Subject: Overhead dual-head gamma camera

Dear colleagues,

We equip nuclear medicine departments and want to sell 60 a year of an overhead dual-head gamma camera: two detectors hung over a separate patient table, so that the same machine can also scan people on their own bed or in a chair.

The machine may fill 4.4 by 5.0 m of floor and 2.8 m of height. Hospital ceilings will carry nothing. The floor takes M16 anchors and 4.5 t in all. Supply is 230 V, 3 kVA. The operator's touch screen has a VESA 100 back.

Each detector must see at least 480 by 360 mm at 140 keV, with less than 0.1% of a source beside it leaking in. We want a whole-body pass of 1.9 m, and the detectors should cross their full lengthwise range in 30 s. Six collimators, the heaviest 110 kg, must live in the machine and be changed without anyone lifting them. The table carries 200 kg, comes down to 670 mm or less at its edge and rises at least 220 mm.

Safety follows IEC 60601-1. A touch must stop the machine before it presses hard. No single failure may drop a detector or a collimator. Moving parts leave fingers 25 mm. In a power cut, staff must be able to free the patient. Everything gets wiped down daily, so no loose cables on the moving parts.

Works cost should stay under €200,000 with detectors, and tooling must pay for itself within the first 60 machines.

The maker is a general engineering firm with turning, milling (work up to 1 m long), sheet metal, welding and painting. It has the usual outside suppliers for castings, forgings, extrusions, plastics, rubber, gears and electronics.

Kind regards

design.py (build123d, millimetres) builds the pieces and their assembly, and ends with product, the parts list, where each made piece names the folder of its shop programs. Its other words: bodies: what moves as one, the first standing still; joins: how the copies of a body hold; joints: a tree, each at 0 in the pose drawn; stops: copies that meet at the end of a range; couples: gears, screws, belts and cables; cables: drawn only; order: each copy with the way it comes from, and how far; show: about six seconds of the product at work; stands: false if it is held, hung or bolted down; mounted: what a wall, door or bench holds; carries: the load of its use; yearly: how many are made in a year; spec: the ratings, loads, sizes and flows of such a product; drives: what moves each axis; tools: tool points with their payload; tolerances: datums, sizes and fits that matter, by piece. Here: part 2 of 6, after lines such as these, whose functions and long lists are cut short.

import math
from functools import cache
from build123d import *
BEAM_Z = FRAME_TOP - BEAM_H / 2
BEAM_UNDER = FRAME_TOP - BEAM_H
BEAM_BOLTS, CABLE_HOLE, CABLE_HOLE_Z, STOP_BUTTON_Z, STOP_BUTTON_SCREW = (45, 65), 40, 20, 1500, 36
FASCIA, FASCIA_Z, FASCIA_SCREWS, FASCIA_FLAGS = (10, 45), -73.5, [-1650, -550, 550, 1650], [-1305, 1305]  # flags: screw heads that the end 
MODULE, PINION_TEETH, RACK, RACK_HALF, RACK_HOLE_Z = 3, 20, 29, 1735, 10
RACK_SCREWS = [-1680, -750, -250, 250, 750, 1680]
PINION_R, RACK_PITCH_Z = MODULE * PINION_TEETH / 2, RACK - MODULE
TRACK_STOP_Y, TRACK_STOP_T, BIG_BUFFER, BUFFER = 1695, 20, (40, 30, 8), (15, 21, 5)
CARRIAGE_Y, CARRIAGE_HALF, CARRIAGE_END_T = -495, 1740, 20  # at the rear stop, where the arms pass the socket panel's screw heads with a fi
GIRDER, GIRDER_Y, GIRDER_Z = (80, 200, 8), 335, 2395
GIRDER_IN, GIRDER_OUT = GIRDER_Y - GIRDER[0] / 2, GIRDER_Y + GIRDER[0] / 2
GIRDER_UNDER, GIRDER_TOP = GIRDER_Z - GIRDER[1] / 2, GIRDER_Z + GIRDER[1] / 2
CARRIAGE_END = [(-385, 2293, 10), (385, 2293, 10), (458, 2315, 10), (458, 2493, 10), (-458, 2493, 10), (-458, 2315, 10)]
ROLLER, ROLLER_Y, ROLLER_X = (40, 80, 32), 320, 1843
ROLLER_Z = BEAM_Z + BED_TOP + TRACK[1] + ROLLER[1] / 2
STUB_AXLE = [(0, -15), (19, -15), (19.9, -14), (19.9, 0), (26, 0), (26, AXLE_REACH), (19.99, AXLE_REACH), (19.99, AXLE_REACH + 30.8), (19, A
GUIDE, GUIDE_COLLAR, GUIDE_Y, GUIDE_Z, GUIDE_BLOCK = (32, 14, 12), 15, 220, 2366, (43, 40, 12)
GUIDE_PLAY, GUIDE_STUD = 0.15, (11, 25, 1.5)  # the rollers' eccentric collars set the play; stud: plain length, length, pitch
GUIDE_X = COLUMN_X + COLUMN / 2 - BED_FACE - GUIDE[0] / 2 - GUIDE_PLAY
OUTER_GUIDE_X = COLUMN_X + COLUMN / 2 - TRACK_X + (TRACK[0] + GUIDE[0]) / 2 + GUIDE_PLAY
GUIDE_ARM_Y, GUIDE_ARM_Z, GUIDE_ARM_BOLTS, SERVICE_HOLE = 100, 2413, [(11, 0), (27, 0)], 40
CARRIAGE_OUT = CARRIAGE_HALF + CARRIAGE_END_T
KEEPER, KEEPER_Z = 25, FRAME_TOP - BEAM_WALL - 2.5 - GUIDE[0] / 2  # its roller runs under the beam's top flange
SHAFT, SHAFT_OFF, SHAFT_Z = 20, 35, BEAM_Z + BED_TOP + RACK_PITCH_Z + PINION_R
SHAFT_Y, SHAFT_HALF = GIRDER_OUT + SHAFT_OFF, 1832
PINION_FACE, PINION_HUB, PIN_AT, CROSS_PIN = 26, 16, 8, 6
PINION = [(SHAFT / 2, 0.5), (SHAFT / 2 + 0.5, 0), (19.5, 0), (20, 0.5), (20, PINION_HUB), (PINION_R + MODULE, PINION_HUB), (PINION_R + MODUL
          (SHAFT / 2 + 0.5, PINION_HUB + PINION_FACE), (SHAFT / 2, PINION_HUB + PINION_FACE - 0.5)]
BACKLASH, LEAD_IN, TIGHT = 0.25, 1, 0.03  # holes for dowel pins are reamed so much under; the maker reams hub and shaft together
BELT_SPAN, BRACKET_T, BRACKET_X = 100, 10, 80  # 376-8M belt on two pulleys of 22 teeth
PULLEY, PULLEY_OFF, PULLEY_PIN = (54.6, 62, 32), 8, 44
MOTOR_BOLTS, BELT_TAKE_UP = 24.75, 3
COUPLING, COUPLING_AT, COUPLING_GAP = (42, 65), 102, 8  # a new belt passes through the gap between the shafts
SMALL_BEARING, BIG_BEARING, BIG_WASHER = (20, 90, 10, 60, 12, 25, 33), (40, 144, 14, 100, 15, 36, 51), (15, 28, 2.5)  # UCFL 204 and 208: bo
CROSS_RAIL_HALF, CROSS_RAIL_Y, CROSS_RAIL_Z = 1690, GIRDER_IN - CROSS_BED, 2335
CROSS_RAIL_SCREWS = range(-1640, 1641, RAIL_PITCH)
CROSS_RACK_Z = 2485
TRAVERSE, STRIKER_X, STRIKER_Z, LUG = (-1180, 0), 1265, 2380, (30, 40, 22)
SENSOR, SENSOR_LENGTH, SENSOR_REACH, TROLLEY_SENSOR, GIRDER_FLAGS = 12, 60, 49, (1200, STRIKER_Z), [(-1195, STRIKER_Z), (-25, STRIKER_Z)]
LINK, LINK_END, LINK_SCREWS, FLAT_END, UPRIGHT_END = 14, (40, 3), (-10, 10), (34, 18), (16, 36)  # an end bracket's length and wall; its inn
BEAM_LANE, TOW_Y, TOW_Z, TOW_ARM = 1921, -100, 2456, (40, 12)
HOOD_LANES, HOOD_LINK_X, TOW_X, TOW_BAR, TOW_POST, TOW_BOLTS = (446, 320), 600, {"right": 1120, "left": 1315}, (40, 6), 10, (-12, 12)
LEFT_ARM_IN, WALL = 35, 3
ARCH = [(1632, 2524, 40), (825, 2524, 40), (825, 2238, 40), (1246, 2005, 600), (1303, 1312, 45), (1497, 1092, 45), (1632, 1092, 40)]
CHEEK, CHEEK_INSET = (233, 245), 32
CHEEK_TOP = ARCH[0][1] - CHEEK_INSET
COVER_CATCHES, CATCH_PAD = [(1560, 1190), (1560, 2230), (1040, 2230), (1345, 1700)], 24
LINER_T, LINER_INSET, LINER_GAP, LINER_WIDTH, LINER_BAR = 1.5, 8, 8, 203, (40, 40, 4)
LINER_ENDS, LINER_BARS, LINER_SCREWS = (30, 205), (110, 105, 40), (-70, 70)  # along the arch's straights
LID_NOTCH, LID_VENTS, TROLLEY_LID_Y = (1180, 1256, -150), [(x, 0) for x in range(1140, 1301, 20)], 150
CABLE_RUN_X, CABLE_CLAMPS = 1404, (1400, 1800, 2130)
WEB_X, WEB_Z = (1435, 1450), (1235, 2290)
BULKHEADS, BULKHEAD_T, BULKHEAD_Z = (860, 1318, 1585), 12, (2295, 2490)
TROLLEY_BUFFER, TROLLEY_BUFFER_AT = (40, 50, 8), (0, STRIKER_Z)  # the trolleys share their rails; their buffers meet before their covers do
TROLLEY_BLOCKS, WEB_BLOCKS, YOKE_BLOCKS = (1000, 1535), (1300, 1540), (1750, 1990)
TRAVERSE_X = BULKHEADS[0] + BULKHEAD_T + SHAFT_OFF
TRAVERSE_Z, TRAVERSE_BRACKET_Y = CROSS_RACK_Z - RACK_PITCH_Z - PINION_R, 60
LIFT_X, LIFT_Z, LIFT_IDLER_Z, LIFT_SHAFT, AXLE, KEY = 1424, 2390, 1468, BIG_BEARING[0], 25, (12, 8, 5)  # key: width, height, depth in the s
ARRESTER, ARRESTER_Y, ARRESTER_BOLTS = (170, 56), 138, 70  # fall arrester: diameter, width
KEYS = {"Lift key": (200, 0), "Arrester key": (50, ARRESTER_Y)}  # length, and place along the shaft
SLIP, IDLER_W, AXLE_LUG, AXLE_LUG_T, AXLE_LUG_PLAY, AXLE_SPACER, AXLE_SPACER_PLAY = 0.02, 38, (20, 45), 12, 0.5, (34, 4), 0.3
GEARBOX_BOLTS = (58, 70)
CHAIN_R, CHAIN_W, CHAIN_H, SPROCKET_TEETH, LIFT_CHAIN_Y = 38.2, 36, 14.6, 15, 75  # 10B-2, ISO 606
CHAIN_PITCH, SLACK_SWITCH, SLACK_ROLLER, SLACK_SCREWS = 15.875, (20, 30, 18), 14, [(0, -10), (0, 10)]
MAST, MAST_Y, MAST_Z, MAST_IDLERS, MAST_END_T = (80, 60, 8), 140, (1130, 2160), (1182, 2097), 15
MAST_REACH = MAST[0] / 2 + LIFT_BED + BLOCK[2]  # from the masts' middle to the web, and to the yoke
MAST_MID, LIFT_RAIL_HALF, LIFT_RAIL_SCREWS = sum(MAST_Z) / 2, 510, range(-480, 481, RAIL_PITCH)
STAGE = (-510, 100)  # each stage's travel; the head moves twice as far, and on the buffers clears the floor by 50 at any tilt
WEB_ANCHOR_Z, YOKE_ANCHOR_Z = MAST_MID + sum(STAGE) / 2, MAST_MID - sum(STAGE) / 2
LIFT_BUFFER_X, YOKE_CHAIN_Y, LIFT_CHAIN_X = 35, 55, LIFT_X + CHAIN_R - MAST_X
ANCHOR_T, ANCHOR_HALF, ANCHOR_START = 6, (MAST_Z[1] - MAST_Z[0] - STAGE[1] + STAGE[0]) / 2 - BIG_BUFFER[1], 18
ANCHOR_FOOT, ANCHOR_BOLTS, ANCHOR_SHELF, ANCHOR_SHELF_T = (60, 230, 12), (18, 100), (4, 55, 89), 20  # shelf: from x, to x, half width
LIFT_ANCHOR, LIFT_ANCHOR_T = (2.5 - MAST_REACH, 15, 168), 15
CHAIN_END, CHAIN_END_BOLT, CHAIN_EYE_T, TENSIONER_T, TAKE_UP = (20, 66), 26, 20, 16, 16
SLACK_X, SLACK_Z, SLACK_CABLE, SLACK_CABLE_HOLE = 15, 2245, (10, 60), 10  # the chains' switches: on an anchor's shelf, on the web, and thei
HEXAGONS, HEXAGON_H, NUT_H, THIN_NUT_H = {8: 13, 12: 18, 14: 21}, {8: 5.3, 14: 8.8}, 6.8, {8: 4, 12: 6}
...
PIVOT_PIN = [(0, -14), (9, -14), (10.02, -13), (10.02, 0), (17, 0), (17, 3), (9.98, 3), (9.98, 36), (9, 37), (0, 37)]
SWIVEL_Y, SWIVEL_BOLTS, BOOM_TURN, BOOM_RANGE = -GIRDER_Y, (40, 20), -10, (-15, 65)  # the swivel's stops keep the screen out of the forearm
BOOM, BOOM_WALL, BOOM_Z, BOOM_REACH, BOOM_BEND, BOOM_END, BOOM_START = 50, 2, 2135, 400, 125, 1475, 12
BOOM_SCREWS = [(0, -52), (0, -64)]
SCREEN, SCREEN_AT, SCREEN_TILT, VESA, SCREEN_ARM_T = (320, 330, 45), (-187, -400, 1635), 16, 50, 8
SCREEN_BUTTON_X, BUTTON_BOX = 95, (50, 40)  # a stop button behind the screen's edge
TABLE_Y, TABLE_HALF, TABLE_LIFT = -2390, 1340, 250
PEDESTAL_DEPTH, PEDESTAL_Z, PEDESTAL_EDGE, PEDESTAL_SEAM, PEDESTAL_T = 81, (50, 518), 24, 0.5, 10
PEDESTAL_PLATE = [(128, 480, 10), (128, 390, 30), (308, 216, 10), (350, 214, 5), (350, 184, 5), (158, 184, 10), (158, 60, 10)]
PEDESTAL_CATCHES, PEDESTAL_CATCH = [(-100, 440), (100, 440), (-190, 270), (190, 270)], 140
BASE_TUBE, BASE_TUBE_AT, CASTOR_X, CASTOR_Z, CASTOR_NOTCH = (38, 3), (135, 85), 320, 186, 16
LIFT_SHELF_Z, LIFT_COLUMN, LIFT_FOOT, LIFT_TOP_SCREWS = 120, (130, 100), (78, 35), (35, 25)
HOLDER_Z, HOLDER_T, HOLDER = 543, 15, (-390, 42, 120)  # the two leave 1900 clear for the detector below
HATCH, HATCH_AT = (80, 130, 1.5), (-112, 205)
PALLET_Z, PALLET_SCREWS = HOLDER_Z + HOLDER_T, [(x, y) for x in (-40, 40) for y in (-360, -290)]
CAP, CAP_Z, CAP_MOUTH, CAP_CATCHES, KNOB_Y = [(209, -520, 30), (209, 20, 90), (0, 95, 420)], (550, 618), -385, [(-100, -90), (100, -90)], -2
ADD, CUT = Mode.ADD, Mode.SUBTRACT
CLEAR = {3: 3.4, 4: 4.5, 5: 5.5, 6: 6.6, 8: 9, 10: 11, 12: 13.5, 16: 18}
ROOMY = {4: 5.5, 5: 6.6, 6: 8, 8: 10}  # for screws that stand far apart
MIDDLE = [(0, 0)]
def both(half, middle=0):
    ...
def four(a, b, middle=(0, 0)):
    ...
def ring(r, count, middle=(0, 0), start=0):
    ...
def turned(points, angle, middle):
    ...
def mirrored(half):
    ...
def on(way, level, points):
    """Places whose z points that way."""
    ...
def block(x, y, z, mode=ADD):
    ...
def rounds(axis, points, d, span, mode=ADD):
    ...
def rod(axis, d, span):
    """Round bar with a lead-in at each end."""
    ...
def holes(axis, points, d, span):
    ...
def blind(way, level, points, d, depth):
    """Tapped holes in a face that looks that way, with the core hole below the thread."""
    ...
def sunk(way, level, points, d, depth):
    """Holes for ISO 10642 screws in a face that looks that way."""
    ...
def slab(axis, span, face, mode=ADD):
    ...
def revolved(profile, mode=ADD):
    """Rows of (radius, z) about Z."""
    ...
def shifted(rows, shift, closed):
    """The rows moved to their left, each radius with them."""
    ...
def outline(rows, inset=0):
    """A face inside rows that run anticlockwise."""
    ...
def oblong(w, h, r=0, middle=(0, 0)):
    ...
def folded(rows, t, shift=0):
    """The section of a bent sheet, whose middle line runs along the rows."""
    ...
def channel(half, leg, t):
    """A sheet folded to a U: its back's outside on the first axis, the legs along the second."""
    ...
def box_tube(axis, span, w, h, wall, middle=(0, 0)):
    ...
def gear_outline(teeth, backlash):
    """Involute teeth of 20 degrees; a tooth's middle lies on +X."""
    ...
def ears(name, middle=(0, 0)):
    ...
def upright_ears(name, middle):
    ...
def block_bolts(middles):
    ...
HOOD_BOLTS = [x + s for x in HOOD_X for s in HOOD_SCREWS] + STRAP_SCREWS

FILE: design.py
def make_girder():
    """Its inner face looks to +y."""
    w, h, wall = GIRDER
    with BuildPart() as p:
        box_tube("X", both(CARRIAGE_HALF), *GIRDER, (0, GIRDER_Z))
        holes("Y", [(x, CROSS_RAIL_Z) for x in CROSS_RAIL_SCREWS] + [(x, CROSS_RACK_Z - RACK_HOLE_Z) for x in RACK_SCREWS] + GIRDER_FLAGS, 8, both(wall + 1, w / 2))
        holes("Y", ears("Carriage drive", CARRIAGE_DRIVE_AT), 4, both(wall + 1, -w / 2))
        holes("Z", [(x, 0) for x in HOOD_BOLTS], 5, both(wall + 1, GIRDER_TOP))
        holes("Z", four(*SWIVEL_BOLTS), 8, both(wall + 1, GIRDER_UNDER))
        holes("Z", MIDDLE, SMALL_CABLE_HOLE, both(wall + 1, GIRDER_UNDER))
        holes("Y", [(x, GIRDER_CABLE[1]) for x in both(GIRDER_CABLE[0])], SMALL_CABLE_HOLE, both(w))
    return p.part


CARRIAGE_SENSOR, CARRIAGE_CABLE = (0, BEAM_Z + FASCIA_Z), (0, 2455)


def make_carriage_end():
    span = both(CARRIAGE_END_T / 2)
    with BuildPart() as p:
        slab("X", span, outline(CARRIAGE_END))
        holes("X", [(y, ROLLER_Z) for y in both(ROLLER_Y)], 40, span)
        holes("X", [(SHAFT_Y, SHAFT_Z)], 26, span)
        holes("X", [(SHAFT_Y, z) for z in both(SMALL_BEARING[1] / 2, SHAFT_Z)], SMALL_BEARING[2], span)
        holes("X", [CARRIAGE_CABLE], CABLE_HOLE, span)
        holes("X", [CARRIAGE_SENSOR], SENSOR, span)
        holes("X", upright_ears("Terminal box", TERMINAL_BOX_AT), 4, span)
        holes("X", [CARRIAGE_EARTH], 6, span)
        slab("X", span, oblong(GUIDE_BLOCK[1] + 6, 46, 3, (GUIDE_ARM_Y, GUIDE_ARM_Z + 23)), CUT)  # the guide arm goes in through it
    return p.part


def make_stub_axle():
    with BuildPart() as p:
        revolved(STUB_AXLE)
        blind("+Z", STUB_AXLE[-1][1], MIDDLE, 12, 24)
    return p.part


def make_roller_washer():
    with BuildPart() as p:
        rounds("Z", MIDDLE, 52, (0, 4))
        holes("Z", MIDDLE, CLEAR[12], (0, 4))
    return p.part


def make_guide_block():
    length, width, height = GUIDE_BLOCK
    with BuildPart() as p:
        block((0, length), both(width / 2), (0, height))
        holes("Z", [(GUIDE_X - CARRIAGE_OUT, 0)], GUIDE_COLLAR, (0, height))
    return p.part


def make_guide_seat():
    length, width, height = GUIDE_BLOCK
    with BuildPart() as p:
        block((0, length), both(width / 2), (-height, 0))
        holes("Z", GUIDE_ARM_BOLTS, 8, (-height, 0))
    return p.part


def make_guide_arm():
    """Reaches over the track."""
    _, width, height = GUIDE_BLOCK
    with BuildPart() as p:
        block((2, OUTER_GUIDE_X - CARRIAGE_OUT + GUIDE[0] / 2), both(width / 2), (0, height))
        holes("Z", GUIDE_ARM_BOLTS, CLEAR[8], (0, height))
        holes("Z", [(OUTER_GUIDE_X - CARRIAGE_OUT, 0)], GUIDE_COLLAR, (0, height))
    return p.part


KEEPER_HOLES = [(GUIDE[2] + 0.1, GUIDE_STUD[0] + 1), (GUIDE[2], GUIDE_STUD[1] + 3), (GUIDE[2] - GUIDE_STUD[2], GUIDE_STUD[1] + 8)]  # shank, thread and core: diameter, depth


def make_keeper():
    """Takes a KR 32's plain shank, and behind it its M12 x 1.5 thread."""
    top = GUIDE_BLOCK[0]
    with BuildPart() as p:
        rounds("Z", MIDDLE, KEEPER, (0, top))
        for d, depth in KEEPER_HOLES:
            holes("Z", MIDDLE, d, (top - depth, top))
    return p.part


def make_tow_arm():
    """Welded to the carriage's right end; it draws the energy chain."""
    (width, t), lane = TOW_ARM, BEAM_LANE - CARRIAGE_OUT
    with BuildPart() as p:
        block((0, lane + 20), both(width / 2), (0, t))
        holes("Z", [(lane, y) for y in LINK_SCREWS], 4, (0, t))
    return p.part


TOW_REACH = HOOD_LANES[1] - sum(CHEEK) / 2


def make_tow_bar():
    """Stands on a trolley's rear cheek; it draws the arm's energy chain."""
    width, t = TOW_BAR
    with BuildPart() as p:
        block(both(width / 2), (-10, TOW_REACH + 12), (0, t))
        holes("Z", [(x, 0) for x in TOW_BOLTS], CLEAR[5], (0, t))
        holes("Z", [(x, TOW_REACH) for x in LINK_SCREWS], 4, (0, t))
    return p.part


def belt_slot(d, middle):
    return oblong(d, d + 2 * BELT_TAKE_UP, d / 2, middle)


MOTOR_SLOTS = four(MOTOR_BOLTS, MOTOR_BOLTS, (SHAFT_OFF, -BELT_SPAN))


def make_drive_bracket():
    span = both(BRACKET_T / 2)
    with BuildPart() as p:
        slab("Y", span, outline([(0, -BELT_SPAN - 40, 2), (68, -BELT_SPAN - 40, 9), (68, 57, 6), (0, 57, 2)]))
        holes("Y", [(SHAFT_OFF, 0)], 26, span)
        slab("Y", span, belt_slot(40.4, (SHAFT_OFF, -BELT_SPAN)), CUT)
        for middle in MOTOR_SLOTS:
            slab("Y", span, belt_slot(CLEAR[5], middle), CUT)
        holes("Y", [(SHAFT_OFF, z) for z in both(SMALL_BEARING[1] / 2)], SMALL_BEARING[2], span)
    return p.part


def make_bearing_bracket():
    span = both(BRACKET_T / 2)
    with BuildPart() as p:
        slab("Y", span, outline([(0, -57, 2), (68, -57, 6), (68, 57, 6), (0, 57, 2)]))
        holes("Y", [(SHAFT_OFF, 0)], 26, span)
        holes("Y", [(SHAFT_OFF, z) for z in both(SMALL_BEARING[1] / 2)], SMALL_BEARING[2], span)
    return p.part


def line_shaft(half, bracket, driven):
    """A cross shaft's two lengths: the one with the pulley, and the one beyond the coupling."""
    pinion, split = half - PINION_FACE - PINION_HUB + PIN_AT, bracket + COUPLING_AT
    rounds("Z", MIDDLE, SHAFT, (-half, split - COUPLING_GAP / 2) if driven else (split + COUPLING_GAP / 2, half))
    holes("X", [(0, z) for z in ((-pinion, bracket + BRACKET_T / 2 + PULLEY_OFF + PULLEY_PIN) if driven else (pinion,))], CROSS_PIN - TIGHT, both(SHAFT))


def make_carriage_shaft():
    with BuildPart() as p:
        line_shaft(SHAFT_HALF, BRACKET_X, True)
    return p.part


def make_carriage_shaft_end():
    with BuildPart() as p:
        line_shaft(SHAFT_HALF, BRACKET_X, False)
    return p.part


TRAVERSE_HALF = GIRDER_IN - 1.5


def make_traverse_shaft():
    with BuildPart() as p:
        line_shaft(TRAVERSE_HALF, TRAVERSE_BRACKET_Y, True)
    return p.part


def make_traverse_shaft_end():
    with BuildPart() as p:
        line_shaft(TRAVERSE_HALF, TRAVERSE_BRACKET_Y, False)
    return p.part


def make_pinion():
    with BuildPart() as p:
        revolved(PINION)
        slab("Z", (0, PINION_HUB + PINION_FACE), gear_outline(PINION_TEETH, BACKLASH), Mode.INTERSECT)
        holes("X", [(0, PIN_AT)], CROSS_PIN - TIGHT, both(PINION_R))
    return p.part


def make_traverse_lug():
    """Two on each girder carry the buffers; one on each trolley strikes them."""
    with BuildPart() as p:
        block(both(LUG[0] / 2), (0, LUG[1]), both(LUG[2] / 2))
        holes("X", [(LUG[1] / 2, 0)], BUFFER[2], both(LUG[0]))
    return p.part


# ---- Arm: trolley and column are one weldment. All of it is hidden by the covers
def make_cheek():
    span = both((CHEEK[1] - CHEEK[0]) / 2)
    with BuildPart() as p:
        slab("Y", span, outline(ARCH, CHEEK_INSET))
        for window in ([(1410, 2260, 20), (1130, 2260, 20), (1290, 2075, 200), (1345, 1850, 15), (1410, 1850, 15)], [(1560, 2170, 20), (1478, 2170, 20), (1478, 1300, 20), (1560, 1300, 20)]):
            slab("Y", span, outline(window), CUT)
        holes("Y", block_bolts([(x, CROSS_RAIL_Z) for x in TROLLEY_BLOCKS]), CLEAR[8], span)
        holes("Y", [(TRAVERSE_X, TRAVERSE_Z)], 26, span)
        holes("Y", [(TRAVERSE_X, z) for z in both(SMALL_BEARING[1] / 2, TRAVERSE_Z)], SMALL_BEARING[2], span)
        holes("Y", [(x, LIFT_Z) for x in both(BIG_BEARING[1] / 2, LIFT_X)], BIG_BEARING[2], span)
        holes("Y", [(LIFT_X, LIFT_IDLER_Z)], 26, span)  # for the reamer, and the return axle
        holes("Y", [TROLLEY_SENSOR], SENSOR, span)
        holes("Y", COVER_CATCHES, 5, span)
        blind("+Z", CHEEK_TOP, [(x + step, 0) for x in TOW_X.values() for step in TOW_BOLTS], 5, 10)
    return p.part


LIFT_SENSORS = [(MAST_Y, MAST_Z[1] + MAST_END_T + end + lead) for end, lead in zip(STAGE, (6, 3))]  # they sense the lift anchor before each buffer
CLAMP_SPOTS = [(y, z) for y in both(YOKE_CABLE_Y) for z in CABLE_CLAMPS]
SLACK_SPOTS = [(y, SLACK_Z) for y in both(LIFT_CHAIN_Y)]
FORK = IDLER_W / 2 + AXLE_LUG_PLAY + AXLE_LUG_T  # from a return idler's middle to the outside of its lugs


def make_column_web():
    with BuildPart() as p:
        slab("X", WEB_X, oblong(2 * CHEEK[0], WEB_Z[1] - WEB_Z[0], 2, (0, sum(WEB_Z) / 2)))
        for y in both(LIFT_CHAIN_Y):
            slab("X", WEB_X, oblong(2 * FORK, 108, 8, (y, LIFT_IDLER_Z)), CUT)
        slab("X", WEB_X, oblong(260, 480, 40, (0, 1950)), CUT)
        holes("X", block_bolts([(y, z) for y in both(MAST_Y) for z in WEB_BLOCKS]), CLEAR[8], WEB_X)
        holes("X", four(*ANCHOR_BOLTS, (0, WEB_ANCHOR_Z)), CLEAR[10], WEB_X)
        holes("X", LIFT_SENSORS, SENSOR, WEB_X)
        holes("X", CLAMP_SPOTS, 5, WEB_X)
        holes("X", [(y + v, z) for y, z in SLACK_SPOTS for _, v in SLACK_SCREWS] + four(YOKE_CABLE_Y, LINK_SCREWS[1], (0, WEB_LINK_Z)), 4, WEB_X)
        holes("X", [(-SLACK_CABLE[0], WEB_ANCHOR_Z + SLACK_CABLE[1])], SLACK_CABLE_HOLE, WEB_X)
    return p.part


def make_axle_lug():
    """One stands on each side of a return idler, welded into the web's window; the axle passes at its origin."""
    span, (back, half), front = both(AXLE_LUG_T / 2), AXLE_LUG, WEB_X[1] - LIFT_X
    with BuildPart() as p:
        slab("Y", span, outline([(front, -half, 2), (front, half, 2), (WEB_X[0] - LIFT_X - 8, half, 6), (-back, 18, 10), (-back, -18, 10), (WEB_X[0] - LIFT_X - 8, -half, 6)]))
        holes("Y", MIDDLE, SHAFT, span)
        holes("X", MIDDLE, 5, (-back, 0))
    return p.part


def bulkhead():
    slab("X", (0, BULKHEAD_T), oblong(2 * CHEEK[0], BULKHEAD_Z[1] - BULKHEAD_Z[0], 2, (0, sum(BULKHEAD_Z) / 2)))


def make_trolley_end():
    with BuildPart() as p:
        bulkhead()
        blind("+Z", BULKHEAD_Z[1], [(BULKHEAD_T / 2, y) for y in both(TROLLEY_LID_Y)], 4, 9)
        holes("X", BACK_COVER_SCREWS, 4, (0, BULKHEAD_T))
        holes("X", [TROLLEY_BUFFER_AT], TROLLEY_BUFFER[2], (0, BULKHEAD_T))
    return p.part


TROLLEY_LID_SCREWS = [(x + BULKHEAD_T / 2, y) for x in BULKHEADS[::2] for y in both(TROLLEY_LID_Y)]


def make_trolley_lid():
    """Guards belt and chains; it lifts off past the cables."""
    span, (x0, x1, y) = (0, LINER_T), LID_NOTCH
    first, last, half = BULKHEADS[0] - 3, BULKHEADS[2] + BULKHEAD_T + 3, CHEEK[0] - 2
    with BuildPart() as p:
        slab("Z", span, outline([(first, -half, 4), (x0, -half, 4), (x0, y, 10), (x1, y, 10), (x1, -half, 4), (last, -half, 4), (last, half, 4), (first, half, 4)]))
        for vent in LID_VENTS:
            slab("Z", span, oblong(6, 200, 3, vent), CUT)
        holes("Z", TROLLEY_LID_SCREWS, ROOMY[4], span)
    return p.part


ARRESTER_SCREWS = [(ARRESTER_Y, z) for z in both(ARRESTER_BOLTS, LIFT_Z)]


def make_gearbox_wall():
    span = (0, BULKHEAD_T)
    with BuildPart() as p:
        bulkhead()
        slab("X", span, oblong(86, 200, 8, (0, LIFT_Z + 50)), CUT)
        holes("X", four(*GEARBOX_BOLTS, (0, LIFT_Z)) + ARRESTER_SCREWS, CLEAR[10], span)
        holes("X", upright_ears("Arm drive", ARM_DRIVE_AT), 4, span)
        holes("X", [ARM_EARTH], 6, span)
    return p.part


def make_liner_bar():
    w, h, wall = LINER_BAR
    with BuildPart() as p:
        box_tube("Y", both(CHEEK[0]), *LINER_BAR, (0, -h / 2))
        holes("Z", [(0, middle + y) for middle in both((LINER_WIDTH + LINER_GAP) / 2) for y in LINER_SCREWS], 4, both(wall + 1))
    return p.part


def make_lift_shaft():
    width, _, depth = KEY
    with BuildPart() as p:
        rod("X", LIFT_SHAFT, both(CHEEK[0] - 2))
        for length, x in KEYS.values():
            slab("Z", both(depth, LIFT_SHAFT / 2), oblong(length, width, width / 2, (x, 0)), CUT)
    return p.part


def make_column_axle():
    with BuildPart() as p:
        rod("Z", SHAFT - SLIP, both(LIFT_CHAIN_Y + FORK + 2 * LEAD_IN))
    return p.part


def make_mast_axle():
    with BuildPart() as p:
        rod("Z", AXLE - SLIP, both(MAST_Y + MAST[1] / 2))
    return p.part


AXLE_SPACER_PITCH = YOKE_CHAIN_Y - IDLER_W / 2


def make_axle_spacer():
    """Four set the two idlers in line between the masts; the set screws of the outer two keep the axle in."""
    (d, wall), span = AXLE_SPACER, both((AXLE_SPACER_PITCH - AXLE_SPACER_PLAY) / 2)
    with BuildPart() as p:
        rounds("Z", MIDDLE, d, span)
        holes("Z", MIDDLE, d - 2 * wall, span)
        holes("X", MIDDLE, 5, (0, d))
    return p.part


def make_mast():
    with BuildPart() as p:
        box_tube("Z", MAST_Z, *MAST)
        holes("X", [(0, MAST_MID + z) for z in LIFT_RAIL_SCREWS], 8, both(MAST[0]))
        holes("Y", [(0, z) for z in MAST_IDLERS], AXLE, both(MAST[1]))
    return p.part


def chain_seats(x, ys, span, side):
    """A notch for each chain, open to that side of x, between the holes for its end fittings' screws."""
    for y in ys:
        slab("Z", span, oblong(80, CHAIN_W + 1, 0, (x + side * (40 - CHAIN_H / 2 - 1), y)), CUT)
        holes("Z", [(x, v) for v in both(CHAIN_END_BOLT, y)], CLEAR[8], span)


MAST_COVER_YS = [s * y for s in (-1, 1) for y in MAST_COVER_SCREWS]


def make_mast_end():
    """Joins the two masts. It ends behind their covers, so that the yoke passes it with a finger's gap of 25."""
    span, past, inner = (0, MAST_END_T), MAST[0] / 2 + 5, MAST_Y - MAST[1] / 2
    notch = MAST_COVER_X - MAST_COVER_RETURN - 2
    quarter = [(MAST_COVER_X, inner - 12, 3), (notch, inner - 12, 0), (notch, inner, 0), (past, inner, 0), (past, inner + MAST[1] + 8, 5)]
    with BuildPart() as p:
        slab("Z", span, outline(mirrored(quarter) + [(-u, -v, r) for u, v, r in mirrored(quarter)]))
        holes("Z", [(x, 0) for x in both(LIFT_BUFFER_X)], 8, span)
        for way, x in zip(("-X", "+X"), both(MAST_COVER_X)):
            blind(way, x, [(y, MAST_END_T / 2) for y in MAST_COVER_YS], 4, 9)
    return p.part


def make_lift_anchor():
    span, (x0, x1, half) = (0, LIFT_ANCHOR_T), LIFT_ANCHOR
    with BuildPart() as p:
        slab("Z", span, oblong(x1 - x0, 2 * half, 5, ((x0 + x1) / 2, 0)))
        chain_seats(LIFT_CHAIN_X, both(LIFT_CHAIN_Y), span, -1)
    return p.part


def make_chain_anchor():
    """The bracket's tongue: it reaches between the mast covers, and its ends meet the buffers."""
    foot, shelf, half = MAST_REACH - ANCHOR_FOOT[2], ANCHOR_SHELF[1], ANCHOR_FOOT[1] / 2 - 10
    with BuildPart() as p:
        slab("Y", both(ANCHOR_T / 2), outline([(ANCHOR_START, -ANCHOR_HALF, 2), (shelf, -ANCHOR_HALF, 2), (foot, -half, 0), (foot, half, 0), (shelf, ANCHOR_HALF, 2), (ANCHOR_START, ANCHOR_HALF, 2)]))
        block((0, shelf), both(ANCHOR_T), both(ANCHOR_SHELF_T / 2), CUT)
        slab("Y", both(ANCHOR_T), oblong(24, 8, 4, (MAST_COVER_X + LINER_T / 2, SLACK_CABLE[1])), CUT)  # the switches' cable crosses here, between the covers
    return p.part


def make_anchor_shelf():
    """The yoke chains' eyes bear on its underside."""
    span, (x0, x1, half) = both(ANCHOR_SHELF_T / 2), ANCHOR_SHELF
    with BuildPart() as p:
        slab("Z", span, oblong(x1 - x0, 2 * half, 3, ((x0 + x1) / 2, 0)))
        chain_seats(CHAIN_R, both(YOKE_CHAIN_Y), span, 1)
        holes("Z", [point for y in both(YOKE_CHAIN_Y) for point in turned(SLACK_SCREWS, 0, (SLACK_X, y))], 4, span)
    return p.part


def make_anchor_foot():
    span = (MAST_REACH - ANCHOR_FOOT[2], MAST_REACH)
    with BuildPart() as p:
        slab("X", span, oblong(*ANCHOR_FOOT[:2], 5))
        holes("X", four(*ANCHOR_BOLTS), 10, span)
        holes("X", [SLACK_CABLE], SLACK_CABLE_HOLE - 1, span)
    return p.part


MAST_COVER_Z = (MAST_Z[1] - MAST_Z[0] + MAST_END_T) / 2


def make_mast_cover():
    """Hides one run of a yoke chain. It slides out downward, so that the chain can be seen and taken up. Its back lies on x = 0."""
    (start, end), middle = MAST_COVER, LINER_T / 2
    with BuildPart() as p:
        slab("Z", both(MAST_COVER_Z + 6.5), folded([(middle, start, 0), (middle, end - middle, 1.5 * LINER_T), (-MAST_COVER_RETURN, end - middle, 0)], LINER_T))
        holes("X", [(y, z) for y in MAST_COVER_SCREWS for z in both(MAST_COVER_Z)], CLEAR[4], (0, LINER_T))
    return p.part


def make_column_back_cover():
    """Its outside lies on y = 0; the yoke rises behind it."""
    with BuildPart() as p:
        slab("Z", BACK_COVER_Z, channel(*BACK_COVER, SHEET))
        holes("Y", BACK_COVER_SCREWS, CLEAR[4], (0, SHEET))
    return p.part


YOKE_SCREWS = {8: block_bolts([(y, z) for y in both(MAST_Y) for z in YOKE_BLOCKS]), 10: four(*ANCHOR_BOLTS, (0, YOKE_ANCHOR_Z))}

def make_yoke_plate():
    span = (YOKE_X, YOKE_X + YOKE_T)
    with BuildPart() as p:
        slab("X", span, oblong(2 * YOKE_HALF, YOKE_Z[1] - YOKE_Z[0], 15, (0, sum(YOKE_Z) / 2)))
        for d, (bore, depth) in YOKE_BORES.items():
            holes("X", YOKE_SCREWS[d], CLEAR[d], span)
            holes("X", YOKE_SCREWS[d], bore, (span[1] - depth, span[1]))
    return p.part


def make_yoke_packer():
    with BuildPart() as p:
        slab("X", (0, YOKE_PACKER[2]), oblong(*YOKE_PACKER[:2], 5))
    return p.part


def make_yoke_tab():
    """Laps the yoke's plate, and carries an energy chain's end at its origin; x is up."""
    (length, width, t), edge = YOKE_TAB, NARROW_END[0] / 2 + LINK_END[1]
    with BuildPart() as p:
        slab("Z", (-t, 0), oblong(width, length, 3, (0, edge - length / 2)))
        holes("Z", [(x, 0) for x in LINK_SCREWS], 4, (-t, 0))
    return p.part


def make_cross_tube():
    h, w, wall = CROSS_TUBE
    with BuildPart() as p:
        box_tube("Y", both(FOREARM_Y), w, h, wall)
        holes("X", [(y, 0) for y in both(YOKE_CABLE_Y)], SMALL_CABLE_HOLE, both(wall + 1, -w / 2))
        holes("X", MIDDLE, CABLE_HOLE, both(wall + 1, w / 2))  # for a stop button
        holes("X", [(0, z) for z in both(STOP_BUTTON_SCREW)], 4, both(wall + 1, w / 2))
    return p.part


PIVOT = (PIVOT_X, PIVOT_Z)
PIVOT_BOLTS = ring(REDUCER_BOLTS, 12, PIVOT)
PIVOT_MOTOR_SCREWS = turned(PIVOT_MOTOR_BOLTS, PIVOT_MOTOR_SLOPE, PIVOT_MOTOR)


def make_forearm_plate():
    """Too long for the mill: its seat is cut with play, and the pivot is lined up before its screws are tightened"""
    span, (tail, nose) = both(FOREARM_T / 2), (shifted(FOREARM, WALL + play, True) for play in (FOREARM_TAIL_PLAY, FOREARM_FLOAT))
    with BuildPart() as p:
        slab("Y", span, outline([(at.X, at.Y, r) for at, _, _, r in (tail[0], *nose[1:-1], tail[-1])]))
        holes("Y", [PIVOT], REDUCER_PILOT, span)
        holes("Y", PIVOT_BOLTS, 6, span)
        holes("Y", PIVOT_MOTOR_SCREWS + FOREARM_MOUNTS + FOREARM_CATCH, 5, span)
        holes("Y", [(CROSS_TUBE_X, CROSS_TUBE_Z)], 50, span)
    return p.part


def make_forearm_rib():
    with BuildPart() as p:
        block((0, RIB[0]), both(RIB[1] / 2), both(RIB[2] / 2))
    return p.part


def make_stop_lug():
    length, height, width = STOP_LUG
    with BuildPart() as p:
        block((0, length), both(width / 2), (0, height))
    return p.part


def make_drive_trunnion():
    with BuildPart() as p:
        revolved(DRIVE_TRUNNION)
        holes("Z", ring(OUTPUT_BOLTS, 6), CLEAR[8], both(12, TRUNNION_SEAT))
        holes("X", [(0, TRUNNION_PIN_Y - TRUNNION_Y)], TRUNNION_PIN - TIGHT, both(TRUNNION))
    return p.part


SLIP_RING_SCREWS = ring(SLIP_RING_SCREW_R, 3, start=90)


def make_hollow_trunnion():
    with BuildPart() as p:
        revolved(HOLLOW_TRUNNION)
        holes("X", [(0, TRUNNION_PIN_Y - TRUNNION_Y)], TRUNNION_PIN - TIGHT, both(TRUNNION))
        holes("Y", [(0, CABLE_EXIT_Y - TRUNNION_Y)], TRUNNION_CABLE, (0, TRUNNION))
        holes("Y", [(0, STOP_PIN_Z)], STOP_PIN[0] - TIGHT, (-TRUNNION, 0))
        blind("+Z", TRUNNION_END, SLIP_RING_SCREWS, 4, 9)
    return p.part


def make_bearing_housing():
    with BuildPart() as p:
        revolved(BEARING_HOUSING)
        holes("Z", ring(REDUCER_BOLTS, 6, start=30), CLEAR[6], both(20))
    return p.part


def make_head_base():
    with BuildPart() as p:
        slab("Z", BASE_Z, oblong(*BASE))
        slab("Z", BASE_Z, oblong(*WINDOW), CUT)
        holes("Z", four(*CAN_LUGS), 6, BASE_Z)
        holes("Z", four(*FRONT_SCREWS) + turned(LOCK_SCREWS, 0, LOCK_AT) + [(x, CATCH_Y) for x in CATCH_SCREWS], 4, BASE_Z)
        holes("Z", [LOCK_AT], LOCK_PIN + 0.2, BASE_Z)
        holes("Z", [PAD_CONTACT], CONTACT, BASE_Z)
        for x, d, _ in CATCH_PINS:
            holes("Z", [(x, CATCH_Y)], d + 0.2, BASE_Z)
    return p.part


def make_head_side():
    span = both(CASE_T / 2)
    with BuildPart() as p:
        slab("Y", span, oblong(2 * CASE_X, CASE_Z[1] - CASE_Z[0], 2, (0, sum(CASE_Z) / 2)))
        holes("Y", MIDDLE, TRUNNION + 0.5, span)
        blind("+Z", CASE_Z[1], [(x, 0) for x in both(LID_SCREWS[0])], 5, 10)
    return p.part


def make_head_end():
    with BuildPart() as p:
        slab("X", both(CASE_T / 2), oblong(2 * (CASE_Y - CASE_T), CASE_Z[1] - CASE_Z[0], 2, (0, sum(CASE_Z) / 2)))
        blind("+Z", CASE_Z[1], [(0, y) for y in both(LID_END_SCREWS[1])], 5, 10)
        holes("X", [HEAD_EARTH], 6, both(CASE_T))
    return p.part


def make_head_hub():
    with BuildPart() as p:
        revolved(HUB)
        holes("X", [(0, TRUNNION_PIN_Y - CASE_Y)], TRUNNION_PIN - TIGHT, both(TRUNNION))
        holes("Y", [(0, CABLE_EXIT_Y - CASE_Y)], TRUNNION_CABLE, (0, TRUNNION))
    return p.part


def make_pin_block():
    length, width, height = PIN_BLOCK
    with BuildPart() as p:
        block(both(length / 2), both(width / 2), both(height / 2, COLLIMATOR_GAP / 2))
        holes("X", MIDDLE, TAB_PIN[0] - TIGHT, both(length))
    return p.part


def make_pressure_plate():
    span = (0, PRESSURE_T)
    with BuildPart() as p:
        slab("Z", span, oblong(CAN[0] - 4, CAN[1] - 4, 10))
        holes("Z", BIG_TUBES, BIG_TUBE[1] + 2, span)
        holes("Z", SMALL_TUBES, SMALL_TUBE[1] + 2, span)
        holes("Z", four(*CAN_LUGS), ROOMY[6], span)
    return p.part


def make_tube_mat():
    span = (0, MAT_FREE)
    with BuildPart() as p:
        slab("Z", span, oblong(CAN[0] - 4, CAN[1] - 4, 10))
        holes("Z", BIG_TUBES, BIG_TUBE[1] - 1.5, span)
        holes("Z", SMALL_TUBES, SMALL_TUBE[1] - 1, span)
        holes("Z", four(*CAN_LUGS), 16, span)
    return p.part


PREAMP_POSTS = [point for middle in PREAMPS for point in four(*PREAMP_HOLES, middle)]
LID_EARS = [point for name, middle in HEAD_UNITS.items() for point in ears(name, middle)] + [point for middle in FANS for point in ears("Blower", middle)]


def make_head_lid():
    span = (0, LID_T)
    with BuildPart() as p:
        slab("Z", span, oblong(2 * CASE_X + 6, 2 * CASE_Y + 6, 8))
        holes("Z", four(*LID_SCREWS) + four(*LID_END_SCREWS), ROOMY[5], span)
        slab("Z", span, oblong(*LID_SLOT), CUT)
        holes("Z", four(*BACK_SCREWS) + LID_EARS + LEAD_CAP_SCREWS, 4, span)
        holes("Z", PREAMP_POSTS, 3, span)
    return p.part


SAFETY_POSTS = four(*SAFETY_HOLES) + SAFETY_PROPS


def circuit_board(size, posts):
    slab("Z", (0, BOARD_T), oblong(*size, 3))
    holes("Z", posts, 3.2, (0, BOARD_T))


def make_preamplifier_board():
    with BuildPart() as p:
        circuit_board(PREAMP, four(*PREAMP_HOLES))
    return p.part


def make_safety_board():
    with BuildPart() as p:
        circuit_board(SAFETY_BOARD, SAFETY_POSTS)
    return p.part


def make_collimator_frame():
    """Its back lies on z = 0, and the patient's side looks to -z."""
    (length, width, r), span = COLLIMATOR, (-COLLIMATOR_T, 0)
    quarter = [(length / 2, width / 2, r), (TAB_X[1], width / 2, 0), (TAB_X[1], TAB_Y, 2), (TAB_X[0], TAB_Y, 2), (TAB_X[0], width / 2, 0)]
    with BuildPart() as p:
        slab("Z", span, outline(mirrored(quarter) + [(-u, -v, r) for u, v, r in mirrored(quarter)]))
        slab("Z", span, oblong(*CORE, 30), CUT)
        for s, play in zip((-1, 1), TAB_PLAY):
            pins, d = [(s * y, -COLLIMATOR_T / 2) for y in (HEAD_PIN_Y, CARRIER_PIN_Y)], TAB_PIN[0] + play
            holes("X", pins, d, both(length))
            with Locations(*on("-X", -TAB_X[1], pins), *on("-X", TAB_X[0], pins)):
                Cone(0, d / 2 + LEAD_IN, d / 2 + LEAD_IN, align=(Align.CENTER, Align.CENTER, Align.MAX), mode=CUT)
        holes("Z", [LOCK_AT], LOCK_PIN + 1.5, span)
        holes("Z", [PAD_CONTACT], CONTACT, span)
        with Locations(PAD_CONTACT):
            Cone(0, PLUG_COLLAR / 2, PLUG_COLLAR / 2, align=(Align.CENTER, Align.CENTER, Align.MAX), mode=CUT)
        blind("-Z", -COLLIMATOR_T, RETAINER_SCREWS, 4, 9)
    return p.part


def make_core_retainer():
    """Laps the lead core by 9 all round on the patient's side, and clamps its skin to the frame."""
    with BuildPart() as p:
        slab("Z", RETAINER_Z, oblong(*COLLIMATOR))
        slab("Z", RETAINER_Z, oblong(*WINDOW[:2], 30), CUT)
        sunk("-Z", RETAINER_Z[0], RETAINER_SCREWS, 4, RETAINER_T)
    return p.part


# ---- Cabinets
SIDE_NUTS = [(PANEL_SCREW_IN - SIDE_IN, z) for z in (PLINTH_SCREW, *PANEL_SCREWS)]
SOCKET_SCREWS = [(x, SOCKET_AT[1]) for x in both(SOCKET_PANEL[0] / 2 + 7, SOCKET_AT[0])]


def make_cabinet_side():
    """Its outside lies on x = 0 and its flanges point to +x."""
    middle, half = CABINET_DEPTH / 2, CABINET_DEPTH / 2 - SHEET
    with BuildPart() as p:
        slab("Z", (0, CABINET_H), Rot(0, 0, -90) * channel(half, FLANGE, SHEET))
        holes("Y", SIDE_NUTS, CLINCH[4][0], both(middle))
    return p.part


def make_cabinet_partition():
    """A side with ways for cables."""
    with BuildPart() as p:
        add(make_cabinet_side())
        holes("X", [(y - CABINET_DEPTH / 2, z) for y, z in SIDE_CABLE], WIDE_CABLE_HOLE, (0, SHEET))
    return p.part


SWITCH_SPOT = (CABINET_DEPTH / 2 - MAIN_SWITCH_AT[0], MAIN_SWITCH_AT[1])
SWITCH_SCREWS = four(MAIN_SWITCH_SCREW, MAIN_SWITCH_SCREW, SWITCH_SPOT)


def make_switch_side():
    """The right cabinet's outer side, with the main switch."""
    with BuildPart() as p:
        add(make_cabinet_side())
        slab("X", (0, SHEET), oblong(MAIN_SWITCH[0], MAIN_SWITCH[0], 2, SWITCH_SPOT), CUT)
        holes("X", SWITCH_SCREWS, CLINCH[4][0], (0, SHEET))
    return p.part


def panel(width, span, screws):
    slab("Z", span, channel(width / 2 - PANEL_GAP / 2, PANEL_RETURN, SHEET))
    holes("Y", screws, ROOMY[4], (0, SHEET))


def panel_screws(width, heights, middle=0):
    return [(x, z) for x in both(width / 2 - PANEL_SCREW_IN, middle) for z in heights]


PANEL_SPAN, PLINTH_SPAN = (PLINTH_H + PANEL_GAP, CABINET_H), (0, PLINTH_H)
LONG_PLINTH_SCREWS = panel_screws(WIDE, [PLINTH_SCREW], -NARROW / 2) + panel_screws(NARROW, [PLINTH_SCREW], WIDE / 2)


def make_wide_panel():
    with BuildPart() as p:
        panel(WIDE, PANEL_SPAN, panel_screws(WIDE, PANEL_SCREWS))
        holes("Y", [PANEL_STUD], 6, (0, SHEET))
    return p.part


def make_narrow_panel():
    with BuildPart() as p:
        panel(NARROW, PANEL_SPAN, panel_screws(NARROW, PANEL_SCREWS))
    return p.part


def make_socket_panel():
    with BuildPart() as p:
        panel(NARROW, PANEL_SPAN, panel_screws(NARROW, PANEL_SCREWS))
        slab("Y", (0, SHEET), oblong(*SOCKET_PANEL, 4, SOCKET_AT), CUT)
        holes("Y", SOCKET_SCREWS, CLINCH[4][0], (0, SHEET))
    return p.part


def make_long_plinth():
    with BuildPart() as p:
        panel(WIDE + NARROW, PLINTH_SPAN, LONG_PLINTH_SCREWS)
    return p.part


def make_wide_plinth():
    with BuildPart() as p:
        panel(WIDE, PLINTH_SPAN, panel_screws(WIDE, [PLINTH_SCREW]))
    return p.part


def make_narrow_plinth():
    with BuildPart() as p:
        panel(NARROW, PLINTH_SPAN, panel_screws(NARROW, [PLINTH_SCREW]))
    return p.part


def tray(width, span, points, d):
    """Spot-welded between two sides by its flanges, which point to +z."""
    slab("Y", span, channel(width / 2 - SIDE_IN - SHEET, 30, SHEET))
    holes("Z", points, d, (0, SHEET))


TRAY_ANCHORS = [(x, TRAY_ANCHOR[1]) for x in both(TRAY_ANCHOR[0])]


def make_wide_floor():
    with BuildPart() as p:
        tray(WIDE, TRAY_Y, TRAY_ANCHORS, CLEAR[16])
    return p.part


def make_narrow_floor():
    with BuildPart() as p:
        tray(NARROW, TRAY_Y, TRAY_ANCHORS, CLEAR[16])
    return p.part


def make_wide_roof():
    with BuildPart() as p:
        tray(WIDE, ROOF_Y, [ROOF_CABLE], GLAND + 1)
    return p.part


def make_narrow_roof():
    with BuildPart() as p:
        tray(NARROW, ROOF_Y, [(x, y) for x in range(-160, 161, 40) for y in (350, 390, 430)], 10)  # vents
    return p.part


def cabinet_ears(d):
    return [point for name, middles in CABINET_UNITS.items() if UNITS[name][3] == d for middle in middles for point in ears(name, middle)]


def make_gear_plate():
    span = (0, GEAR_PLATE_T)
    with BuildPart() as p:
        slab("Z", GEAR_PLATE_Z, channel(WIDE / 2 - SIDE_IN - SHEET, 40, GEAR_PLATE_T))
        holes("Y", cabinet_ears(4), 4, span)
        holes("Y", cabinet_ears(6) + [EARTH_STUD], CLINCH[6][0], span)
        holes("Y", turned(SAFETY_POSTS, 0, SAFETY_AT), 3, span)
    return p.part


HEADER_H = BEAM_UNDER - HEADER_Z


def header(half, screws):
    slab("X", both(half), Rot(0, 0, -90) * channel(HEADER_H / 2, HEADER_FLANGE, SHEET))
    holes("Z", [(x, HEADER_SCREW_Y) for x in screws], ROOMY[5], both(SHEET, HEADER_H / 2))


def make_header():
    with BuildPart() as p:
        header(HEADER_SPLIT, HEADER_SCREWS)
    return p.part


def make_header_end():
    with BuildPart() as p:
        header(HEADER_END / 2, HEADER_END_SCREWS)  # a piece of its own, to suit the laser and the brake
    return p.part


# ---- Exchanger: post and gates
def make_post():
    with BuildPart() as p:
        box_tube("Z", POST_Z, *POST, (0, POST_Y))
        holes("Y", POST_SCREWS, 4, both(POST[2] + 1, POST_FACE))
    return p.part


def make_post_foot():
    """Its front edge stops the shut gates, and its tongue the open ones."""
    span, shut, opened = (0, POST_FOOT_T), GATE_PIN_Y + GATE_PIN[0] / 2, GATE_PIN_Y - GATE_PIN[0] / 2
    half = [(opened, -STILE_X - 17, 5), (opened, 18 - STILE_X, 0), (GATE_T / 2, -20, 0), (GATE_T / 2, shut, 10), (240, shut, 12), (240, 265, 12)]
    with BuildPart() as p:
        slab("Z", span, outline(mirrored(half)))
        holes("Z", POST_ANCHORS, CLEAR[16], span)
        holes("Z", MIDDLE, SHAFT, span)
    return p.part


def make_hinge_shelf():
    """Welded to the post; a gate hangs on its bush, and the gate's gearmotor below it."""
    span = both(HINGE_SHELF_T / 2)
    with BuildPart() as p:
        slab("Z", span, outline([(-58, -33, 8), (40, -33, 25), (40, POST_FACE, 2), (-58, POST_FACE, 2)]))
        holes("Z", MIDDLE, BUSH[0], span)
        holes("Z", GATE_MOTOR_SCREWS, CLEAR[8], span)
    return p.part


def make_post_cover():
    (half, low, high), arm = POST_WINDOW, HINGE_STILES["Right"][1]
    with BuildPart() as p:
        slab("Z", POST_COVER_Z, channel(*POST_COVER, SHEET))
        slab("Y", (0, SHEET), oblong(2 * half, high - low, 3, (0, (low + high) / 2)), CUT)
        block((-GATE_T / 2 - 5, POST_COVER[0]), (0, POST_COVER[1]), (arm - 4, arm + TOP_ARM_T + 4), CUT)  # the right gate's arm swings in this slot
        holes("Y", POST_SCREWS, ROOMY[4], (0, SHEET))
    return p.part


def make_pivot_pin():
    with BuildPart() as p:
        revolved(PIVOT_PIN)
    return p.part


def make_hinge_shaft():
    with BuildPart() as p:
        rod("Z", SHAFT, both(HINGE_SHAFT / 2))
        holes("Y", [(0, z) for z in both((HINGE_SHAFT - TOP_ARM_T) / 2)], CROSS_PIN - TIGHT, both(SHAFT))
    return p.part


def gate_arm(t, bore):
    half, end = GATE_T / 2, STILE_X + GATE_T / 2
    slab("Z", (0, t), outline([(-half, -half, half), (end, -half, 4), (end, half, 4), (-half, half, half)]))
    holes("Z", MIDDLE, bore, (0, t))


def make_gate_top_arm():
    with BuildPart() as p:
        gate_arm(TOP_ARM_T, SHAFT)
        holes("Y", [(0, TOP_ARM_T / 2)], CROSS_PIN - TIGHT, both(GATE_T))
    return p.part


def make_gate_foot_arm():
    with BuildPart() as p:
        gate_arm(FOOT_ARM_T, BUSH[0])
        holes("Z", [(STILE_X, GATE_PIN_Y)], GATE_PIN[0] - TIGHT, (0, FOOT_ARM_T))
    return p.part


def make_right_hinge_stile():
    with BuildPart() as p:
        box_tube("Z", HINGE_STILES["Right"], GATE_T, GATE_T, STILE_WALLS[0])
        holes("X", [(0, WAIST_Z)], 6, both(GATE_T))  # vent
    return p.part


def make_left_hinge_stile():
    with BuildPart() as p:
        box_tube("Z", HINGE_STILES["Left"], GATE_T, GATE_T, STILE_WALLS[0])
        holes("X", [(0, WAIST_Z)], 6, both(GATE_T))  # vent
    return p.part


def make_outer_stile():
    with BuildPart() as p:
        box_tube("Z", GATE_Z, OUTER_STILE, GATE_T, STILE_WALLS[1])
        holes("X", [(0, z) for z in GATE_RAILS_Z + (WAIST_Z,)], 6, both(OUTER_STILE))  # vents
    return p.part


def make_gate_rail():
    """Tapped in its +y face."""
    with BuildPart() as p:
        box_tube("X", both(BAY / 2), *GATE_RAIL)
        holes("Y", [(x, 0) for x in CARRIER_SCREWS[1]], 5, (0, GATE_T))
    return p.part


def make_gate_top_rail():
    with BuildPart() as p:
        box_tube("X", both(BAY / 2), *GATE_RAIL)
        holes("Y", [(x, 0) for x in CARRIER_SCREWS[1]], 5, (0, GATE_T))
        holes("Y", [(x, 0) for x in FASCIA_BOLTS], 5, (-GATE_T, 0))
    return p.part


def make_gate_waist():
    with BuildPart() as p:
        box_tube("X", both(BAY / 2), *WAIST)
        holes("Y", [(x, BAYS_Z[0] + CARRIER_SCREWS[0] - WAIST_Z) for x in CARRIER_SCREWS[1]], 5, (0, GATE_T))
    return p.part


def gate_band(z):
    start = STILE_X - GATE_T / 2 + 4
    slab("Y", both(GATE_SKIN / 2), oblong(GATE_END - start, z[1] - z[0], 4, ((GATE_END + start) / 2, sum(z) / 2)))


def make_gate_fascia():
    with BuildPart() as p:
        gate_band(GATE_FASCIA_Z)
        holes("Y", [(BAY_X + x, GATE_RAILS_Z[2]) for x in FASCIA_BOLTS], ROOMY[5], both(GATE_SKIN))
    return p.part


def make_fascia_trim():
    with BuildPart() as p:
        gate_band((GATE_TRIM_Z, GATE_FASCIA_Z[1]))
    return p.part


def hinge_plate(z):
    slab("Y", (-GATE_SKIN, 0), oblong(HINGE_PLATE_W, z[1] - z[0], 6, (0, sum(z) / 2)))


def make_upper_hinge_plate():
    with BuildPart() as p:
        hinge_plate(HINGE_PLATES["Upper hinge plate"])
    return p.part


def make_lower_hinge_plate():
    with BuildPart() as p:
        hinge_plate(HINGE_PLATES["Lower hinge plate"])
    return p.part


CARRIER_BOLTS = [(x, y) for x in both(CARRIER_SCREWS[0]) for y in CARRIER_SCREWS[1]]


def post_spots(xs, out):
    return [(x, y) for x in xs for y in both(CARRIER_PIN_Y, out)]


def post_bolts(out, up=0):
    return post_spots([x + up + step for x in (*PIN_BLOCK_X, LATCH_X) for step in POST_BOLTS], out)


def carrier_plate(seats):
    """x is up; it is turned over for the left gate. It gives on its rubber mounts as the pins' noses find the holes."""
    span = both(CARRIER_T / 2)
    slab("Z", span, oblong(*CARRIER, 6))
    slab("Z", span, oblong(*CARRIER_WINDOW, 30), CUT)
    holes("Z", CARRIER_BOLTS, MOUNT_HOLE, span)
    holes("Z", [point for up in seats for point in post_bolts(STORE_OUT, up)], CLEAR[6], span)


def make_carrier():
    with BuildPart() as p:
        carrier_plate([SEATS_UP[0]])
    return p.part


def make_twin_carrier():
    with BuildPart() as p:
        carrier_plate([SEATS_UP[1], SPARE_SEAT])
    return p.part


def make_carrier_post():
    """Its foot is on z = 0; it is set true to the head within its screws' play."""
    length, width, _ = PIN_BLOCK
    with BuildPart() as p:
        block(both(length / 2), both(width / 2), (-CARRIER_POST, 0))
        blind("+Z", 0, [(x, 0) for x in POST_BOLTS], 6, 13)
        holes("X", [(0, COLLIMATOR_T / 2 - STORE_PROUD)], TAB_PIN[0] - TIGHT, both(length))
    return p.part


LATCH_Z = LATCH[2] - CARRIER_POST


def make_latch_post():
    with BuildPart() as p:
        block(both(LATCH[0] / 2), both(LATCH[1] / 2), (LATCH_Z, 0))
        blind("+Z", 0, [(x, 0) for x in POST_BOLTS], 6, 13)
        blind("-Z", LATCH_Z, LATCH_SCREWS, 4, 9)
    return p.part


# ---- Screen boom
def make_boom():
    with BuildPart() as p:
        with BuildLine(Plane.YZ):
            FilletPolyline((-BOOM_START, BOOM_Z), (-BOOM_REACH, BOOM_Z), (-BOOM_REACH, BOOM_END), radius=BOOM_BEND)
        with BuildSketch(Plane.XZ.offset(BOOM_START)):
            with Locations((0, BOOM_Z)):
                Circle(BOOM / 2)
                Circle(BOOM / 2 - BOOM_WALL, mode=CUT)
        sweep()
        holes("Z", BOOM_SCREWS[:1], 5.2, (BOOM_Z - BOOM, BOOM_Z))
    return p.part


def make_screen_arm():
    """In the screen's coordinates, behind it; its end is welded to the boom."""
    span, reach = (0, SCREEN_ARM_T), -SCREEN_AT[0] - BOOM / 2
    with BuildPart() as p:
        slab("Y", span, outline([(-65, -65, 8), (65, -65, 8), (reach, -30, 2), (reach, 30, 2), (65, 65, 8), (-65, 65, 8)]))
        holes("Y", four(VESA, VESA), CLEAR[4], span)  # VESA 100
        holes("Y", [(SCREEN_BUTTON_X, z) for z in both(STOP_BUTTON_SCREW)], 4, span)
    return p.part


# ---- Table
PEDESTAL_PLATE_Y = (WALL + 6 - PEDESTAL_DEPTH, WALL + 6 + PEDESTAL_T - PEDESTAL_DEPTH)


def make_pedestal_plate():
    span = PEDESTAL_PLATE_Y
    with BuildPart() as p:
        slab("Y", span, outline(mirrored(PEDESTAL_PLATE)[::-1]))
        slab("Y", span, oblong(130, 250, 30, (0, 300)), CUT)
        holes("Y", [(x, BASE_TUBE_AT[1]) for x in both(BASE_TUBE_AT[0])], BASE_TUBE[0] - 2 * BASE_TUBE[1], span)
        holes("Y", PEDESTAL_CATCHES, 5, span)
    return p.part


def make_castor_lug():
    with BuildPart() as p:
        block(both(25), (PEDESTAL_PLATE_Y[1], 25), (0, 15))
        holes("Z", MIDDLE, 12, (0, 15))
    return p.part


def make_lift_shelf():
    span = (-PEDESTAL_T, 0)
    with BuildPart() as p:
        slab("Z", span, oblong(200, -2 * PEDESTAL_PLATE_Y[1], 3))
        holes("Z", four(*LIFT_FOOT), 8, span)
        holes("Z", [TABLE_EARTH], 6, span)
    return p.part


def make_base_tube():
    span = both(TABLE_HALF + PEDESTAL_PLATE_Y[0])
    with BuildPart() as p:
        rounds("Y", MIDDLE, BASE_TUBE[0], span)
        holes("Y", MIDDLE, BASE_TUBE[0] - 2 * BASE_TUBE[1], span)
    return p.part


def make_pallet_holder():
    span, (y0, y1, half) = (0, HOLDER_T), HOLDER
    with BuildPart() as p:
        slab("Z", span, oblong(2 * half, y1 - y0, 30, (0, (y0 + y1) / 2)))
        holes("Z", PALLET_SCREWS + four(*LIFT_TOP_SCREWS), CLEAR[8], span)
        holes("Z", CAP_CATCHES, 5, span)
        holes("Z", [(0, KNOB_Y)], 4, span)
    return p.part


def make_pedestal_hatch():
    with BuildPart() as p:
        slab("Z", (0, HATCH[2]), oblong(*HATCH[:2], 5))
    return p.part


# ---- Bought parts, modelled by their outsides
def socket(key, top, depth):
    slab("Z", (top - depth, top), outline([(u, v, 0) for u, v in ring(key / math.sqrt(3), 6)]), CUT)


def hexagon(d, height):
    """A head or nut for that thread, chamfered on both faces."""
    r, corner = HEXAGONS[d] / 2, HEXAGONS[d] / math.sqrt(3)
    slab("Z", (0, height), outline([(u, v, 0) for u, v in ring(corner, 6)]))
    revolved([(0, 0), (r, 0), (r + 2, 1.6), (r + 2, height - 1.6), (r, height), (0, height)], Mode.INTERSECT)


def shank(d, length, top=0):
    return [(0, -length), (d / 2 - 0.6, -length), (d / 2, 0.6 - length), (d / 2, top)]


@cache
def make_screw(kind, d, length):
    """ISO 4762, ISO 7380, ISO 4017, ISO 4026 or ISO 10642."""
    with BuildPart() as p:
        if kind == "Cap":
            head, key = {3: (5.5, 2.5), 4: (7, 3), 5: (8.5, 4), 6: (10, 5), 8: (13, 6), 10: (16, 8), 12: (18, 10), 14: (21, 12)}[d]
            revolved(shank(d, length) + [(head / 2, 0), (head / 2, 0.9 * d), (head / 2 - 0.1 * d, d), (0, d)])
            socket(key, d, 0.55 * d)
        elif kind == "Button":
            head, key = {4: (7.6, 2.5), 5: (9.5, 3), 6: (10.5, 4), 8: (14, 5)}[d]
            revolved(shank(d, length) + [(head / 2, 0), (head / 2, 0.08 * d), (0.45 * head, 0.22 * d), (0.42 * d, 0.55 * d), (0, 0.55 * d)])
            socket(key, 0.55 * d, 0.33 * d)
        elif kind == "Hexagon":
            hexagon(d, HEXAGON_H[d])
            revolved(shank(d, length) + [(0, 0)])
        elif kind == "Set":
            revolved(shank(d, length) + [(0, 0)])
            socket(d / 2, 0, 0.47 * d)
        else:
            revolved(shank(d, length, -0.62 * d) + [(1.12 * d, 0), (0, 0)])
            socket(2.5, 0, 0.4 * d)
    return p.part


@cache
def make_dowel(d, length):
    with BuildPart() as p:
        revolved([(0, 0), (0.4 * d, 0), (d / 2, 0.1 * d), (d / 2, length - 0.1 * d), (0.4 * d, length), (0, length)])
    return p.part

@cache
def make_spacer(d, length, stud):
    with BuildPart() as p:
        slab("Z", (0, length), outline([(u, v, 0) for u, v in ring(d * 0.98, 6)]))
        rounds("Z", MIDDLE, d, (-stud, 0))
        holes("Z", MIDDLE, d, (length - min(3 * d, length - 1.5), length))
    return p.part


@cache
def make_cover_catch(length):
    """A ball stud, and its socket on a pad that is bonded to the cover. Drawn as one; the cover pulls off the ball"""
    with BuildPart() as p:
        slab("Z", (0, length - 4), outline([(u, v, 0) for u, v in ring(5.8, 6)]))
        revolved([(0, length - 4), (7, length - 4), (7, length - 1.5), (CATCH_PAD / 2, length - 1.5), (CATCH_PAD / 2, length), (0, length)])
        rounds("Z", MIDDLE, 5, (-8, 0))
    return p.part


@cache
def make_cover_mount(size, length, d, stud):
    """A stem that a spring holds centred in its switch. Pushed 1.5 any way, it opens both contacts, and gives 8 in all. With M4 it ends in a thread, else in a bonding pad. Drawn at rest and in one piece"""
    with BuildPart() as p:
        rounds("Z", MIDDLE, size[0], (0, size[1]))
        rounds("Z", MIDDLE, 2 * d, (0, length))
        rounds("Z", MIDDLE, d, (-stud, 0))
        if d == 4:
            holes("Z", MIDDLE, d, (length - 3 * d, length))
        else:
            rounds("Z", MIDDLE, CATCH_PAD, (length - 1.5, length))
    return p.part
